Hand-over note, after a visit to a tool wholesaler who supplies repair shops, school workshops and home machinists

They want a two-handed die stock for cutting outside threads by hand, with an adjustable guide that leads the die squarely onto plain rod. Their users start threads crooked and spoil the first turns. We should plan for 20,000 a year.

What it must fit:
- Round split dies, 25 mm across and 9 mm thick, to ISO 2568. The holder's bore is 25 D10, with a 20 mm opening behind the die for rod and chips.
- The die has a 90-degree vee across its rim at the split, its bottom 10.2 mm from the centre, and a 90-degree dimple at half thickness 45 degrees to each side of it. The user must be able to spread the die a little for a light first cut and close it for a deeper one.
- Rod from 3 to 12 mm.

What it must do:
- Put 20 N m on the die with no more than 120 N from each hand, in both directions, without a lasting bend.
- Hold the rod within 0.2 mm of the die's axis, whatever its diameter.
- Let the user set and lock the guide with bare fingers.
- Weigh no more than 250 g without the die.
- Lie in a tool tray 270 mm long and 30 mm deep.
- Live with cutting oil, steel chips and damp sheds.

The maker is a general hand-tool factory. It has presses, forging hammers, plastic moulding, die casting, automatic lathes, milling, grinding, welding, heat treatment and plating. Its suppliers offer bar, strip, wire, tube, castings, springs, bearings and standard fasteners.

**Design reasoning**

**What the hands and the rod ask for**

20 N m from two hands at 120 N each needs a lever of 20 / (2 × 0.12) = 83 mm. Hands slip outward and push harder when a die sticks, so I size the structure for 125 N a hand at 100 mm: 25 N m, a quarter above the brief.

The rod passes through the guide before it reaches the die. The push that starts the thread therefore tends to lift the die off its seat, and whatever grips the die must also hold it down.

**Die on one face, guide on the other**

A loose bush for each rod size would be the simplest guide. With bushes in 1 mm steps, a rod between sizes could sit almost 0.5 mm off centre, and ten small parts would go astray. Three jaws on separate screws would cover every diameter, but the user would have to centre them by eye to 0.2 mm. I choose three jaws moved together by one slotted plate.

The height adds up from the die side: a 9.5 mm pocket, a 2 mm seat web, 1.3 mm to the jaw slots' floor, 4.1 mm of slot and 3.1 mm of lip above it. That makes a 20 mm ring. With a 1.21 mm plate and 5 mm screw heads the tool is 26.2 mm thick.

The length is 238 mm. Filling the tray at 270 mm would add 16 mm to each handle, about 20 g for the pair. A hand that moved out with it would put 125 × 86 = 10.8 N m on the handle's root, where it now puts 8.8.

**Moving three jaws with one plate**

Each jaw slides in a radial T-slot and carries a thumbscrew. The screw's plain shank runs in a spiral slot of the plate. The spiral rises from 10.8 to 17.8 mm radius over 88 degrees, so each jaw travels 7 mm and the opening between them runs from 0.6 to 14.6 mm.

The spiral climbs at 23 degrees at its inner end and 14 at its outer end, too steep to hold by friction. A self-holding slope of about 8 degrees would rise 2.0 mm per radian at the mean radius. Neighbouring spirals, 120 degrees apart, would then lie 4.2 mm apart, and 4.1 mm slots would leave a web of 0.1 mm. I keep the steep spiral and let the thumbscrews lock it: they press the plate onto the ring and draw the jaws up against the slots' lips. Half a turn frees them.

The plate needs a centre that doesn't block the rod. Six scallops pressed into its rim serve as finger grips, and their upright inner walls run round a 35.6 mm register on the ring with 0.05 mm a side. They still reach the register when the slackened plate has lifted 0.35 mm. Walls left as first pressed would need 0.11 mm, or some plated plates would bind. For rods of about 8.5 to 10.5 mm, where three scallops stand over the jaw channels, the plate could then stray 0.11 / cos 60° = 0.22 mm. So an extra press stroke sizes the walls.

The jaws are 8 × 4 mm drawn C45 flat, so the bar's own faces slide in the 8.1 × 4.1 mm slot. A jaw extends 7 mm behind its screw, the same as the stroke, and fills the 7.6 mm of lip at both ends of travel. The 120-degree noses close together at the centre. They are hardened, because they rub on the rod as the tool turns.

**Gripping and sizing the die**

The pocket is 25.1 mm across, inside D10, and leaves room to spread the die. I shift it 0.05 mm toward the screws, so that a die pressed against the far wall lies on the guide's axis.

Three M5 screws with 90-degree points stand 45 degrees apart. The middle one wedges the split open; the side ones close the die. Their axes lie 4.3 mm from the seat and the die's dimples 4.5 mm, so the two side points pull the die onto its seat against the starting push.

When the middle screw is eased, two screws carry the torque: 25 N m / 12.5 mm / 2 = 1,000 N each. That is 79 MPa of shear on the 12.7 mm² thread root.

**Handle roots in a cast ring**

The ring has hollows, two bosses and a pocket, which suits casting. Milling it from steel would cut most of that shape from solid, 20,000 times a year. Zinc die casting gives it in one shot. Pressure-cast aluminium would be lighter, but it yields at around 150 MPa and zinc at about 220, and the boss, whose peak I put at 185 MPa below for a hard pull on one grip, needs the margin.

Casting the handles in one piece with the ring fails on the grip: a diamond knurl all round can't leave a two-part die. So the handles are 10 mm C45 bar, screwed in.

At the shoulder, 30 mm from the axis, the moment is 125 × 70 = 8.75 N m. A cut M8 × 1 thread there, 6.8 mm at its root, would see about 290 MPa. I put a plain 8.28 mm spigot in an 8.3 mm bored mouth, which brings the shoulder section to 8,750 / 55.7 = 157 MPa. The thread starts 4.5 mm deeper. If the moment falls evenly to nothing at the end of the 14 mm stub, it is 8.75 × 9.5 / 14 = 5.9 N m there, or about 195 MPa, still to be tested. The stub's end reaches 2.25 mm into the ring's wall.

The 12.5 mm boss is the weak member. Where it meets the ring it carries 125 × 82 = 10.2 N m on about 160 mm³, or 64 MPa. With the notch of the 1.5 mm blend I estimate a peak of 93 MPa, still to be tested. A pull of 250 N on one grip doubles that to about 185 MPa, still below yield. An 11.5 mm boss, with 114 mm³, would see 185 × 160 / 114 = 260 MPa and give way, which can throw the hand against the work. The jaw slots nick the bosses' roots, which these sums leave out, so a pull of 250 N on one grip has to prove them.

**Making them**

- Body: die-cast, parted through the handle axis, with 1 degree of draft outside and 2 inside. The register, T-slots, pocket and sockets are machined, because they need undercuts or straight walls. The three screw holes are tapped in a jig. Satin chrome finish.
- Handles: turned and knurled from bar at its own diameter, then chrome plated except on the stub.
- Cam plate: DC01 strip. A washer is blanked, its scallops are pressed and their walls sized in a second stroke; then the slots are pierced and the rim trimmed, so that pressing can't pull the slots out of shape. Nickel plated.
- Jaws: sawn from flat, milled, tapped, hardened at the nose and blackened.
- Thumbscrews: turned complete from free-cutting bar, nickel plated.
- Die screws: cold-headed and thread-rolled 23MnB4, with a turned point, hardened and zinc plated. A slotted mushroom head with this point isn't a stock screw.

The only bought item is the split die.

**Putting it together**

The jaws slide in from outside, noses first. The plate goes on with its scallops down, and the thumbscrews pass through the slots into the jaws. The handles are tightened against their shoulders. Last come a die, its split toward the middle hole, and the three die screws.

**Check against the brief**

- Die fit: met. The bore is 25.1 mm, where D10 allows 25.065 to 25.149 mm, and the opening is the 20 mm asked for.
- Spreading and closing the die: the screws have two turns, 1.6 mm, in hand past first contact, but the pocket stops the die's spreading at 0.1 mm on its diameter. The effect on the cut is to be tested.
- Rod 3 to 12 mm: met, with 0.6 to 14.5 mm; the plate's hole sets the upper limit.
- 20 N m at 120 N a hand: met for reach, since 83 mm falls on the knurl, which runs from 79 to 116.5 mm. The stresses worked out above stay below yield at 25 N m: 93 MPa against about 220 in the zinc, and 195 MPa, before the thread's notch, against about 500 in the cold-drawn C45. A proof load must confirm it.
- Rod within 0.2 mm of the axis: not yet shown. Six scallops let the plate stray 0.05 / cos 30° = 0.06 mm. For rods of about 8.5 to 10.5 mm three of them stand over the jaw channels, and the stray becomes 0.05 / cos 60° = 0.10 mm. Trial plates must show that piercing the slots, which run right beside three of these walls, doesn't shift them; whether the other 0.10 mm covers slot play and tolerances has to be worked out.
- Square start: to be tested.
- Setting by finger: 10 N at each jaw takes 3 × 10 N × 4.56 mm per radian = 0.14 N m, or 6 N at the rim before friction. To be tested with friction.
- Locking by finger: not yet shown. The clamping force that fingers get from an 8 mm screw head has to be worked out against the rod's side push on the jaws, then tried.
- Mass: met, at an estimated 221 g of the 250 g allowed.
- Tray: met, with 238 mm in 270 mm and 26.2 mm (26.6 mm with the thumbscrews slack) in 30 mm.
- Oil and damp: every piece has a finish, but the blackened jaws and the handles' bare stubs depend on being oiled. To be tested.
- Chips: they can get into the open jaw slots. Whether the jaws still slide has to be tried.
- 20,000 a year: suits the casting die and press tools. Not costed.

There are two further weaknesses, and both stay open. The zinc bosses won't bear endless reversals at 25 N m; the wholesaler has to say how many the tool must last, and the bosses may have to grow thicker. And the die screws run directly in zinc, so their threads will wear before the screws do; the ring needs steel thread inserts unless a wear test clears the zinc.

Still open:
- Trial cam plates and the guide's tolerance sum: hold up release.
- Pull of 250 N on one grip: holds up release.
- Locking force of the thumbscrews: holds up release.
- Life of the bosses and of the die screws' threads: holds up release.

design.py (build123d, millimetres) builds the pieces and their assembly, and ends with product, the parts list, where each made piece names the folder of its shop programs. Its other words: bodies: what moves as one, the first standing still; joints: a tree, each at 0 in the pose drawn; after: joints that move first; holds_by: the pair that keeps a setting, or hand, or load; lifted: off the floor for this move; stops: copies that meet at the end of a range; couples: gears, screws, belts and cables; order: each copy with the way it comes from, and how far; show: about six seconds of the product at work; comes_out: pulls right out; prop: only held or worked on; yearly: how many are made in a year; spec: the ratings, loads, sizes and flows of such a product.

FILE: design.py
"""Die stock for 25 x 9 round dies, with a three-jaw guide that a slotted cam plate sets."""
from math import atan, cos, hypot, pi, radians, sin, tan

from build123d import *


LENGTH = 238
DIE_D, DIE_H = 25, 9  # round split die, ISO 2568 / DIN 223
DIE_THREAD, DIE_SLIT, CHIP_HOLE_D, CHIP_HOLE_R = 8, 1, 6, 6
DIMPLE_D, VEE_W = 5, 4.6  # the die's 90 degree seats for the screws, at its rim

# Body
RING_D, RING_H, RING_EDGE, FOOT_EDGE = 36.5, 20, 0.8, 0.4
AXIS_Z = 10  # handle axis and parting plane
DRAFT_OUT, DRAFT_IN, CAST_R = 1, 2, 0.6
STOCK = 0.3  # cast on where the body is machined
POCKET_D, POCKET_H, POCKET_LEAD = DIE_D + 0.1, DIE_H + 0.5, 0.4  # bore 25 D10 of ISO 2568
THROAT_D = 20  # passes rod and chips, ISO 2568
REGISTER_D, REGISTER_H = 35.6, 3.2  # the milled top of the ring, on which the cam plate turns; its step runs out into the T-slots
FLOOR_Z, RIM_WALL = 11.5, 2
BOSS_D, BOSS_END, BEAD_R, BOSS_BLEND = 12.5, 30, 1.7, 1.5
BOSS_ROOT, BOSS_NOSE = 13.15, 11.5  # the boss runs on into the hollow and ends in a cone
HANDLE_ANGLES = (0, 180)
JAW_ANGLES = (90, 210, 330)
CHANNEL_W, NECK_W = 11, 5.2  # over the channel's walls; between its lips
WAY_W, WAY_H, WAY_Z = 8.1, 4.1, 12.8  # T-slot in which a jaw slides
SCREW_ANGLES = (225, 270, 315)
SCREW_Z = POCKET_H - 4.3  # nearer the seat than the die's middle, so that the points draw the die in

# Handle
HANDLE_D, DOME_H = 10, 2.5
KNURL_L, KNURL_DEPTH, KNURL_TEETH, KNURL_ROWS = 37.5, 0.35, 20, 29  # diamond knurl
HANDLE_L = LENGTH / 2 - BOSS_END
STUB_D, STUB_PITCH, STUB_L, STUB_LEAD = 8, 1, 14, 0.7  # M8 x 1; it reaches into the ring's wall
SOCKET_TAP, SOCKET_DRILL = STUB_L + 1, STUB_L + 2.5  # depths in the boss; the floor is flat
SOCKET_MOUTH_D, SOCKET_MOUTH_L = 8.3, 6  # bored H7, clear of the tap
SPIGOT_D, SPIGOT_L, SPIGOT_FILLET = SOCKET_MOUTH_D - 0.02, SOCKET_MOUTH_L - 1.5 * STUB_PITCH, 0.2  # the stub's plain root takes the bending
SOCKET_SINK_D = SOCKET_MOUTH_D + 2 * SPIGOT_FILLET  # clears the fillet, so that the shoulder seats
CORE_D, CORE_L = 6.7, 16  # cast lead of the socket

# Cam plate
PLATE_D, PLATE_T, PLATE_HOLE_D = 44, 1.21, 14.5
SLOT_W, CAM_R, STROKE, SWEEP = 4.1, 10.8, 7, 88
SCALLOPS, SCALLOP_START, SCALLOP_R, SCALLOP_DEPTH, SCALLOP_BEND = 6, 34, 6.5, 2.7, 0.6
SCALLOP_RIM = 21  # the rim draws in to this radius at each scallop
SCALLOP_PLAY = 0.05  # the scallops' upright walls run on the register, also with the plate slack

# Jaw
JAW_W, JAW_POINT, JAW_CORNER = 8, 120, 1.2
JAW_T, JAW_TAIL, JAW_SINK_D = 4, 7, 4.4  # bright drawn flat 8 x 4
JAW_NOSE = CAM_R - 0.1  # from the hole to the point

# Thumbscrew
THUMB_D, THUMB_H, THUMB_EDGE = 8, 5, 0.4
FLUTES, FLUTE_DEPTH = 30, 0.3  # straight knurl
COLLAR_D, COLLAR_H = 6.5, 1
THUMB_M, THUMB_PITCH, THUMB_L, THUMB_LEAD, THUMB_THREAD = 4, 0.7, 8.6, 0.5, 6  # M4

# Die screw
SCREW_M, SCREW_PITCH, SCREW_L, SCREW_RUNOUT = 5, 0.8, 10.5, 1.2  # M5
HEAD_D, HEAD_H, HEAD_RIM, HEAD_EDGE, HEAD_FILLET = 8, 3.2, 1.7, 0.8, 0.3
DRIVE_W, DRIVE_DEPTH = 1, 1.4
POINT_D = 1  # flat of the 90 degree point

RING_TOP_R = RING_D / 2 - (RING_H - AXIS_Z) * tan(radians(DRAFT_OUT))
POINT_L = (SCREW_M - POINT_D) / 2
POCKET_Y = (DIE_D - POCKET_D) / 2  # toward the screws: pressed against the far wall, the die lies on the guide's axis
VEE_APEX = (DIE_D - VEE_W) / 2
SCREW_SEAT = VEE_APEX + POINT_D / 2 + SCREW_L  # from the ring's axis to the underside of a head
JAW_TIP = JAW_NOSE - JAW_CORNER * (1 / sin(radians(JAW_POINT / 2)) - 1)  # from the hole to the rounded nose
JAW_Z = WAY_Z + WAY_H - JAW_T  # locked, a jaw is drawn up against the lips
ON_FLOOR = (Align.CENTER, Align.CENTER, Align.MIN)


def polar(r, angle):
    return r * cos(radians(angle)), r * sin(radians(angle))


def radial(angle, r, z):
    """A plane whose normal points outward along a radius of the ring."""
    return Plane((*polar(r, angle), z), x_dir=(*polar(1, angle + 90), 0), z_dir=(*polar(1, angle), 0))


def make_casting():
    """The body as it leaves the die."""
    lean_out, lean_in = tan(radians(DRAFT_OUT)), tan(radians(DRAFT_IN))
    rise = RING_H - FLOOR_Z
    with BuildPart() as casting:
        # ring, drafted both ways from the parting
        with BuildSketch(Plane.XZ) as ring:
            Polygon((0, 0), (RING_D / 2 - AXIS_Z * lean_out, 0), (RING_D / 2, AXIS_Z), (RING_TOP_R, RING_H), (0, RING_H), align=None)
            fillet(ring.vertices().group_by(Axis.Y)[-1].sort_by(Axis.X)[-1], RING_EDGE)
            fillet(ring.vertices().group_by(Axis.Y)[0].sort_by(Axis.X)[-1], FOOT_EDGE)
        revolve(axis=Axis.Z)
        # hollows between the channel walls
        with BuildSketch(Plane.XY.offset(RING_H)) as hollows:
            Circle(RING_TOP_R - RIM_WALL)
            with PolarLocations(0, len(JAW_ANGLES), JAW_ANGLES[0]):
                Rectangle(RING_D / 2, CHANNEL_W, align=(Align.MIN, Align.CENTER), mode=Mode.SUBTRACT)
            Circle(THROAT_D / 2 + rise * lean_in)
            fillet(hollows.vertices(), 2 * CAST_R)
        extrude(amount=-rise, taper=DRAFT_IN, mode=Mode.SUBTRACT)
        # beaded bosses
        with BuildSketch(Plane.XZ.shift_origin((0, 0, AXIS_Z))) as boss:
            Polygon((BOSS_NOSE, 0), (BOSS_END, 0), (BOSS_END, BOSS_D / 2), (BOSS_ROOT, BOSS_D / 2), (BOSS_NOSE, (FLOOR_Z - AXIS_Z) / 2), align=None)
            with Locations((BOSS_END - BEAD_R, BOSS_D / 2)):
                Circle(BEAD_R)
            fillet(boss.vertices().sort_by_distance((BOSS_END - 2 * BEAD_R, BOSS_D / 2, 0))[0], CAST_R)
            mirror(about=Plane.YZ)
        revolve(axis=Axis((0, 0, AXIS_Z), (1, 0, 0)))
        # blends at the bosses' roots, and in the hollows
        seams = casting.edges(Select.NEW)
        roots = seams.filter_by(lambda e: hypot((e @ 0.5).X, (e @ 0.5).Y) > RING_TOP_R)
        fillet(roots, BOSS_BLEND)
        floor = casting.faces().filter_by(Plane.XY).group_by(Axis.Z)[1].edges()
        fillet(floor + (seams - roots - floor), CAST_R)
        # die pocket with its stock, and the throat
        with BuildSketch():
            Circle(POCKET_D / 2 - STOCK)
        extrude(amount=POCKET_H - STOCK, taper=DRAFT_IN, mode=Mode.SUBTRACT)
        fillet(casting.faces().filter_by(Plane.XY).sort_by(Axis.Z)[1].edges(), CAST_R)
        Cylinder(THROAT_D / 2, RING_H, align=ON_FLOOR, mode=Mode.SUBTRACT)
        # open necks of the channels
        with BuildSketch(*[radial(a, 0, RING_H) for a in JAW_ANGLES]) as neck:
            Trapezoid(NECK_W, rise, 90 - DRAFT_IN, rotation=180, align=(Align.CENTER, Align.MIN))
            fillet(neck.vertices().group_by(Axis.Y)[0], CAST_R)
        extrude(amount=RING_D, mode=Mode.SUBTRACT)
        # cored leads of the handle sockets
        with BuildSketch(*[radial(a, BOSS_END, AXIS_Z) for a in HANDLE_ANGLES]):
            Circle(CORE_D / 2)
        extrude(amount=-CORE_L, taper=DRAFT_IN, mode=Mode.SUBTRACT)
    return casting.part


def make_body():
    with BuildPart() as body:
        add(make_casting())
        # die pocket and its lead-in
        with Locations((0, POCKET_Y)):
            Cylinder(POCKET_D / 2, POCKET_H, align=ON_FLOOR, mode=Mode.SUBTRACT)
            Cone(POCKET_D / 2 + POCKET_LEAD, POCKET_D / 2, POCKET_LEAD, align=ON_FLOOR, mode=Mode.SUBTRACT)
        # register for the cam plate, chamfered to clear the scallops' bend
        with BuildSketch(Plane.XZ.shift_origin((REGISTER_D / 2, 0, RING_H))):
            Polygon((-SCALLOP_BEND, 0), (0, -SCALLOP_BEND), (0, -REGISTER_H), (REGISTER_H, -REGISTER_H), (REGISTER_H, 0), align=None)
        revolve(axis=Axis.Z, mode=Mode.SUBTRACT)
        # T-slots for the jaws
        with BuildSketch(*[radial(a, 0, WAY_Z + WAY_H / 2) for a in JAW_ANGLES]):
            Rectangle(WAY_W, WAY_H)
        extrude(amount=BOSS_END, mode=Mode.SUBTRACT)
        # handle sockets
        with Locations(*[radial(a, BOSS_END, AXIS_Z) for a in HANDLE_ANGLES]):
            CounterSinkHole(SOCKET_MOUTH_D / 2, SOCKET_SINK_D / 2, SOCKET_MOUTH_L, 90)
            Hole(STUB_D / 2, SOCKET_TAP)
            Hole((STUB_D - STUB_PITCH) / 2, SOCKET_DRILL)
        # die screw holes
        with Locations(*[radial(a, RING_D / 2, SCREW_Z) for a in SCREW_ANGLES]):
            Hole(SCREW_M / 2, RING_D / 4)
    return body.part


def make_handle():
    """Along z, with the shoulder at z = 0 and the stub below it."""
    root, start, row = HANDLE_D / 2 - KNURL_DEPTH, HANDLE_L - DOME_H - KNURL_L, KNURL_L / (KNURL_ROWS + 1)
    helix = atan(pi * root / KNURL_TEETH / row)
    with BuildPart() as diamond:  # where a left-hand and a right-hand ridge cross
        for hand, mode in ((1, Mode.ADD), (-1, Mode.INTERSECT)):
            with BuildSketch(Plane((HANDLE_D / 2, 0, 0), x_dir=(0, -cos(helix), hand * sin(helix)), z_dir=(0, hand * sin(helix), cos(helix)))):
                Trapezoid(1.9 * row * sin(helix), KNURL_DEPTH + 0.1, 45, align=(Align.CENTER, Align.MAX))
            extrude(amount=2 * row, both=True, mode=mode)
    with BuildPart() as handle:
        with BuildSketch(Plane.XZ):
            with BuildLine():
                bar = Polyline((0, HANDLE_L), (0, 0), (HANDLE_D / 2, 0), (HANDLE_D / 2, HANDLE_L - DOME_H))
                TangentArc(bar @ 0, bar @ 1, tangent=(1, 0))
            make_face()
        revolve(axis=Axis.Z)
        # spigot and thread
        with BuildSketch():
            Circle(SPIGOT_D / 2)
        extrude(amount=-SPIGOT_L)
        fillet(handle.faces().filter_by(Plane.XY).sort_by(Axis.Z)[1].inner_wires().edges(), SPIGOT_FILLET)
        with BuildSketch(Plane.XY.offset(-SPIGOT_L)):
            Circle(STUB_D / 2)
        extrude(amount=SPIGOT_L - STUB_L)
        chamfer(handle.edges().sort_by(Axis.Z)[0], STUB_LEAD)
        # diamond knurl: staggered rows on the root diameter
        with BuildSketch(Plane.XY.offset(start)):
            Circle(HANDLE_D)
            Circle(root, mode=Mode.SUBTRACT)
        extrude(amount=KNURL_L, mode=Mode.SUBTRACT)
        with Locations(*[Pos(0, 0, start + k * row) * Rot(0, 0, k * 180 / KNURL_TEETH) for k in range(1, KNURL_ROWS + 1)]), PolarLocations(0, KNURL_TEETH):
            add(diamond.part, clean=False)
    return handle.part


def cam_slots():
    """Three spirals that rise evenly by STROKE over SWEEP, clockwise from the shut guide."""
    with BuildSketch() as slots:
        for angle in JAW_ANGLES:
            with BuildLine():
                path = Spline(*[polar(CAM_R + STROKE * k / 8, angle - SWEEP * k / 8) for k in range(9)])
            SlotArc(path, SLOT_W)
    return slots.sketch


def make_scalloped(diameter):
    """A disc of strip with the scallops pressed down."""
    inner, outer = SCALLOP_BEND, SCALLOP_BEND + PLATE_T
    foot = SCALLOP_R - inner - outer
    spots = PolarLocations(REGISTER_D / 2 + SCALLOP_PLAY + SCALLOP_R - inner, SCALLOPS, SCALLOP_START)
    with BuildPart() as dimple:  # a round floor and an upright wall between two bends
        with BuildSketch(Plane.XZ):
            with BuildLine():
                for z, low, high in ((0, outer, inner), (PLATE_T, inner, outer)):
                    floor = Line((0, z - SCALLOP_DEPTH), (foot, z - SCALLOP_DEPTH))
                    wall = Line((foot + low, z - SCALLOP_DEPTH + low), (foot + low, z - high))
                    RadiusArc(floor @ 1, wall @ 0, -low)
                    RadiusArc(wall @ 1, (SCALLOP_R, z), high)
                Line((0, -SCALLOP_DEPTH), (0, PLATE_T - SCALLOP_DEPTH))
                Line((SCALLOP_R, 0), (SCALLOP_R, PLATE_T))
            make_face()
        revolve(axis=Axis.Z)
    with BuildPart() as disc:
        with BuildSketch():
            Circle(diameter / 2)
            with Locations(*spots.locations):
                Circle(SCALLOP_R, mode=Mode.SUBTRACT)
        extrude(amount=PLATE_T)
        with Locations(*spots.locations):
            add(dimple.part)
        Cylinder(diameter / 2, RING_H, mode=Mode.INTERSECT)
    return disc.part


def make_cam_plate():
    with BuildPart() as plate:
        add(make_scalloped(PLATE_D))
        # centre hole, cam slots and the rim at the scallops
        with BuildSketch():
            Circle(PLATE_HOLE_D / 2)
            add(cam_slots())
            with PolarLocations(SCALLOP_RIM, SCALLOPS, SCALLOP_START):
                Rectangle(SCALLOP_R, 2 * SCALLOP_R, align=(Align.MIN, Align.CENTER))
        extrude(amount=2 * SCALLOP_DEPTH, both=True, mode=Mode.SUBTRACT)
    return plate.part


def make_jaw():
    """The tapped hole at the origin, the nose toward -x."""
    shoulder = JAW_W / 2 / tan(radians(JAW_POINT / 2)) - JAW_NOSE
    with BuildPart() as jaw:
        with BuildSketch() as outline:
            Polygon((-JAW_NOSE, 0), (shoulder, -JAW_W / 2), (JAW_TAIL, -JAW_W / 2), (JAW_TAIL, JAW_W / 2), (shoulder, JAW_W / 2), align=None)
            fillet(outline.vertices().sort_by(Axis.X)[0], JAW_CORNER)
        extrude(amount=JAW_T)
        with Locations((0, 0, JAW_T)):
            CounterSinkHole(THUMB_M / 2, JAW_SINK_D / 2, counter_sink_angle=90)
    return jaw.part


def make_thumbscrew():
    """The collar bears at z = 0; the plain top of the shank follows the cam."""
    with BuildPart() as screw:
        with BuildSketch(Plane.XY.offset(COLLAR_H)):
            Circle(THUMB_D / 2)
        extrude(amount=THUMB_H - COLLAR_H)
        chamfer(screw.edges().filter_by(GeomType.CIRCLE), THUMB_EDGE)
        with BuildSketch():
            with PolarLocations(THUMB_D / 2, FLUTES):
                RegularPolygon(FLUTE_DEPTH, 4)
        extrude(amount=THUMB_H, mode=Mode.SUBTRACT)
        Cylinder(COLLAR_D / 2, COLLAR_H, align=ON_FLOOR)
        with BuildSketch():
            Circle(THUMB_M / 2)
        extrude(amount=-THUMB_L)
        chamfer(screw.edges().sort_by(Axis.Z)[0], THUMB_LEAD)
    return screw.part


def screw_section(shank_d, end_d):
    """Half section of a die screw, its head's underside at z = 0."""
    cone = (shank_d - end_d) / 2
    with BuildSketch(Plane.XZ) as section:
        with BuildLine():
            Polyline((0, HEAD_H), (0, -SCREW_L), (end_d / 2, -SCREW_L), (shank_d / 2, cone - SCREW_L), (shank_d / 2, 0), (HEAD_D / 2, 0), (HEAD_D / 2, HEAD_RIM))
            TangentArc((0, HEAD_H), (HEAD_D / 2, HEAD_RIM), tangent=(1, 0))
        make_face()
        fillet(section.vertices().group_by(Axis.X)[-1], HEAD_EDGE)
        fillet(section.vertices().sort_by_distance((shank_d / 2, 0, 0))[0], HEAD_FILLET)
    return section.sketch


def make_die_screw():
    with BuildPart() as screw:
        revolve(screw_section(SCREW_M, POINT_D), Axis.Z)
        with Locations((0, 0, HEAD_H)):
            Box(HEAD_D, DRIVE_W, 2 * DRIVE_DEPTH, mode=Mode.SUBTRACT)
    return screw.part


def make_split_die():
    # the die that the stock holds: a vee and slit at the middle screw, a dimple at each side screw
    side, middle = SCREW_ANGLES[::2], SCREW_ANGLES[1]
    with BuildPart() as die:
        with BuildSketch():
            Circle(DIE_D / 2)
            Circle(DIE_THREAD / 2, mode=Mode.SUBTRACT)
            with PolarLocations(CHIP_HOLE_R, 4, middle):
                Circle(CHIP_HOLE_D / 2, mode=Mode.SUBTRACT)
            Rectangle(DIE_D, DIE_SLIT, rotation=middle, align=(Align.MIN, Align.CENTER), mode=Mode.SUBTRACT)
            with Locations(polar(VEE_APEX, middle)):
                Rectangle(VEE_W, VEE_W, rotation=middle - 45, align=Align.MIN, mode=Mode.SUBTRACT)
        extrude(amount=DIE_H)
        with Locations(*[radial(a, (DIE_D - DIMPLE_D) / 2 + POINT_D / 4, DIE_H / 2) for a in side]):
            Cone(POINT_D / 4, POINT_D / 4 + DIMPLE_D, DIMPLE_D, align=ON_FLOOR, mode=Mode.SUBTRACT)
    return die.part


if __name__ == "__main__":
    handle, jaw, thumbscrew, die_screw = make_handle(), make_jaw(), make_thumbscrew(), make_die_screw()
    assembly = Compound(children=[
        Location() * make_body(),  # Body-1
        *[radial(a, BOSS_END, AXIS_Z).location * handle for a in HANDLE_ANGLES],  # Handle
        *[Rot(0, 0, a) * Pos(CAM_R, 0, JAW_Z) * jaw for a in JAW_ANGLES],  # Jaw
        Pos(0, 0, RING_H) * make_cam_plate(),  # Cam plate-1
        *[Pos(*polar(CAM_R, a), RING_H + PLATE_T) * thumbscrew for a in JAW_ANGLES],  # Thumbscrew
        *[radial(a, SCREW_SEAT, SCREW_Z).location * die_screw for a in SCREW_ANGLES],  # Die screw
        Pos(0, 0, POCKET_H - DIE_H) * make_split_die(),  # Split die-1
    ])


def outward(angle):
    return [*polar(1, angle), 0]


def thread(male, d, pitch, start, end):
    return {"male": male, "d": d, "pitch": pitch, "from": list(start), "to": list(end)}


JAWS, SCREWS = list(enumerate(JAW_ANGLES, 1)), list(enumerate(SCREW_ANGLES, 1))
SLACK, BACKED_OUT = 180, 1080  # degrees that free the plate, and the die
THUMB_OUT, SCREW_OUT = 7 * 360, 7 * 360  # degrees until they leave their threads
UNLOCKED = {f"lock {n}": SLACK for n, _ in JAWS}
RELEASED = {f"grip {n}": BACKED_OUT for n, _ in SCREWS}
SHUT_R = CAM_R - JAW_TIP  # radius of the opening in the shut guide

product = {
    "name": "Die stock with three-jaw guide, 25 x 9",
    "yearly": 20000,
    "pieces": {
        "Body": {"folder": "body", "material": "zinc", "finish": "#b2b2b4 satin chrome", "threads": [
            *[thread(False, STUB_D, STUB_PITCH, (*polar(BOSS_END - SOCKET_MOUTH_L, a), AXIS_Z), (*polar(BOSS_END - SOCKET_TAP, a), AXIS_Z)) for a in HANDLE_ANGLES],
            *[thread(False, SCREW_M, SCREW_PITCH, (*polar(RING_D / 2, a), SCREW_Z), (*polar(POCKET_D / 2, a), SCREW_Z)) for a in SCREW_ANGLES]]},
        "Handle": {"folder": "handle", "material": "steel C45", "finish": "chrome",  # cold-drawn bar, C45+C
                   "threads": [thread(True, STUB_D, STUB_PITCH, (0, 0, -SPIGOT_L), (0, 0, -STUB_L))]},
        "Cam plate": {"folder": "cam_plate", "material": "steel DC01", "finish": "#c8ad99 nickel"},
        "Jaw": {"folder": "jaw", "material": "steel C45", "finish": "blackened steel",
                "threads": [thread(False, THUMB_M, THUMB_PITCH, (0, 0, JAW_T), (0, 0, 0))]},
        "Thumbscrew": {"folder": "thumbscrew", "material": "free-cutting steel 11SMnPb30", "finish": "#b4aaa8 nickel",
                       "threads": [thread(True, THUMB_M, THUMB_PITCH, (0, 0, THUMB_THREAD - THUMB_L), (0, 0, -THUMB_L))]},
        "Die screw": {"folder": "die_screw", "material": "bolt steel 23MnB4", "finish": "zinc steel",
                      "threads": [thread(True, SCREW_M, SCREW_PITCH, (0, 0, -SCREW_RUNOUT), (0, 0, POINT_L - SCREW_L))]},
        "Split die": {"bought": "round split die M8, 25 x 9, ISO 2568", "material": "tool steel O1", "finish": "blackened steel", "prop": True},
    },
    "bodies": {
        "stock": ["Body-1", "Handle-1", "Handle-2"],
        "die": ["Split die-1"],
        "plate": ["Cam plate-1"],
        **{f"jaw {n}": [f"Jaw-{n}"] for n, _ in JAWS},
        **{f"thumbscrew {n}": [f"Thumbscrew-{n}"] for n, _ in JAWS},
        **{f"die screw {n}": [f"Die screw-{n}"] for n, _ in SCREWS},
    },

    "joints": [
        {"name": "cam", "type": "hinge", "on": "stock", "moves": "plate", "at": [0, 0, RING_H], "axis": [0, 0, 1], "range": [0, SWEEP],
         "after": UNLOCKED, "holds_by": ["Thumbscrew-1", "Cam plate-1"]},
        *[{"name": f"guide {n}", "type": "slide", "on": "stock", "moves": f"jaw {n}", "at": [*polar(CAM_R, a), JAW_Z + JAW_T / 2], "axis": outward(a),
           "range": [0, STROKE]} for n, a in JAWS],
        *[{"name": f"lock {n}", "type": "screw", "on": f"jaw {n}", "moves": f"thumbscrew {n}", "at": [*polar(CAM_R, a), JAW_Z + JAW_T], "axis": [0, 0, 1],
           "pitch": THUMB_PITCH, "range": [0, THUMB_OUT], "comes_out": True} for n, a in JAWS],
        *[{"name": f"grip {n}", "type": "screw", "on": "stock", "moves": f"die screw {n}", "at": [*polar(RING_D / 2, a), SCREW_Z], "axis": outward(a),
           "pitch": SCREW_PITCH, "range": [0, SCREW_OUT], "comes_out": True} for n, a in SCREWS],
        {"name": "change", "type": "slide", "on": "stock", "moves": "die", "at": [0, 0, POCKET_H - DIE_H / 2], "axis": [0, 0, -1], "range": [0, POCKET_H],
         "after": RELEASED, "holds_by": ["Die screw-1", "Split die-1"], "comes_out": True, "lifted": True},  # all three screws hold it
    ],
    # each thumbscrew's shank is a pin in a spiral slot that drives both ways, given as a ratio
    "couples": [{"follows": f"guide {n}", "drive": "cam", "ratio": STROKE / SWEEP, "between": [f"Thumbscrew-{n}", "Cam plate-1"]} for n, _ in JAWS],
    "stops": [{"joint": "cam", "at": end, "between": ["Cam plate-1", "Thumbscrew-1"]} for end in (0, SWEEP)],

    "order": [
        {"put": ["Body-1"]},
        *[{"put": [f"Jaw-{n}"], "from": outward(a), "travel": 25} for n, a in JAWS],
        {"put": ["Cam plate-1"], "from": [0, 0, 1], "travel": 15},
        {"put": [f"Thumbscrew-{n}" for n, _ in JAWS], "from": [0, 0, 1], "travel": 15},
        *[{"put": [f"Handle-{n}"], "from": outward(a), "travel": 20} for n, a in enumerate(HANDLE_ANGLES, 1)],
        {"put": ["Split die-1"], "from": [0, 0, -1], "travel": 15},
        *[{"put": [f"Die screw-{n}"], "from": outward(a), "travel": 15} for n, a in SCREWS],
    ],
    "spec": {
        "size": [LENGTH, None, None],
        "grams": 221,  # without the die
        "loads": [{"on": f"Handle-{n}", "newtons": 125, "way": outward(a + 90), "at": [*polar(100, a), AXIS_Z]} for n, a in enumerate(HANDLE_ANGLES, 1)],
        "work": [{"drive": "cam", "by": "finger", "out": "guide 1", "travel": STROKE, "newtons": 10}],
    },
    "show": [
        {"move": RELEASED, "seconds": 0.8},
        {"move": dict.fromkeys(RELEASED, 0), "seconds": 0.8},
        {"move": UNLOCKED, "seconds": 0.7},
        {"move": {"cam": SWEEP}, "seconds": 1.8},
        {"move": {"cam": SWEEP * (DIE_THREAD / 2 - SHUT_R) / STROKE}, "seconds": 1.2},  # closed on the rod that the die takes
        {"move": dict.fromkeys(UNLOCKED, 0), "seconds": 0.7},
    ],
}
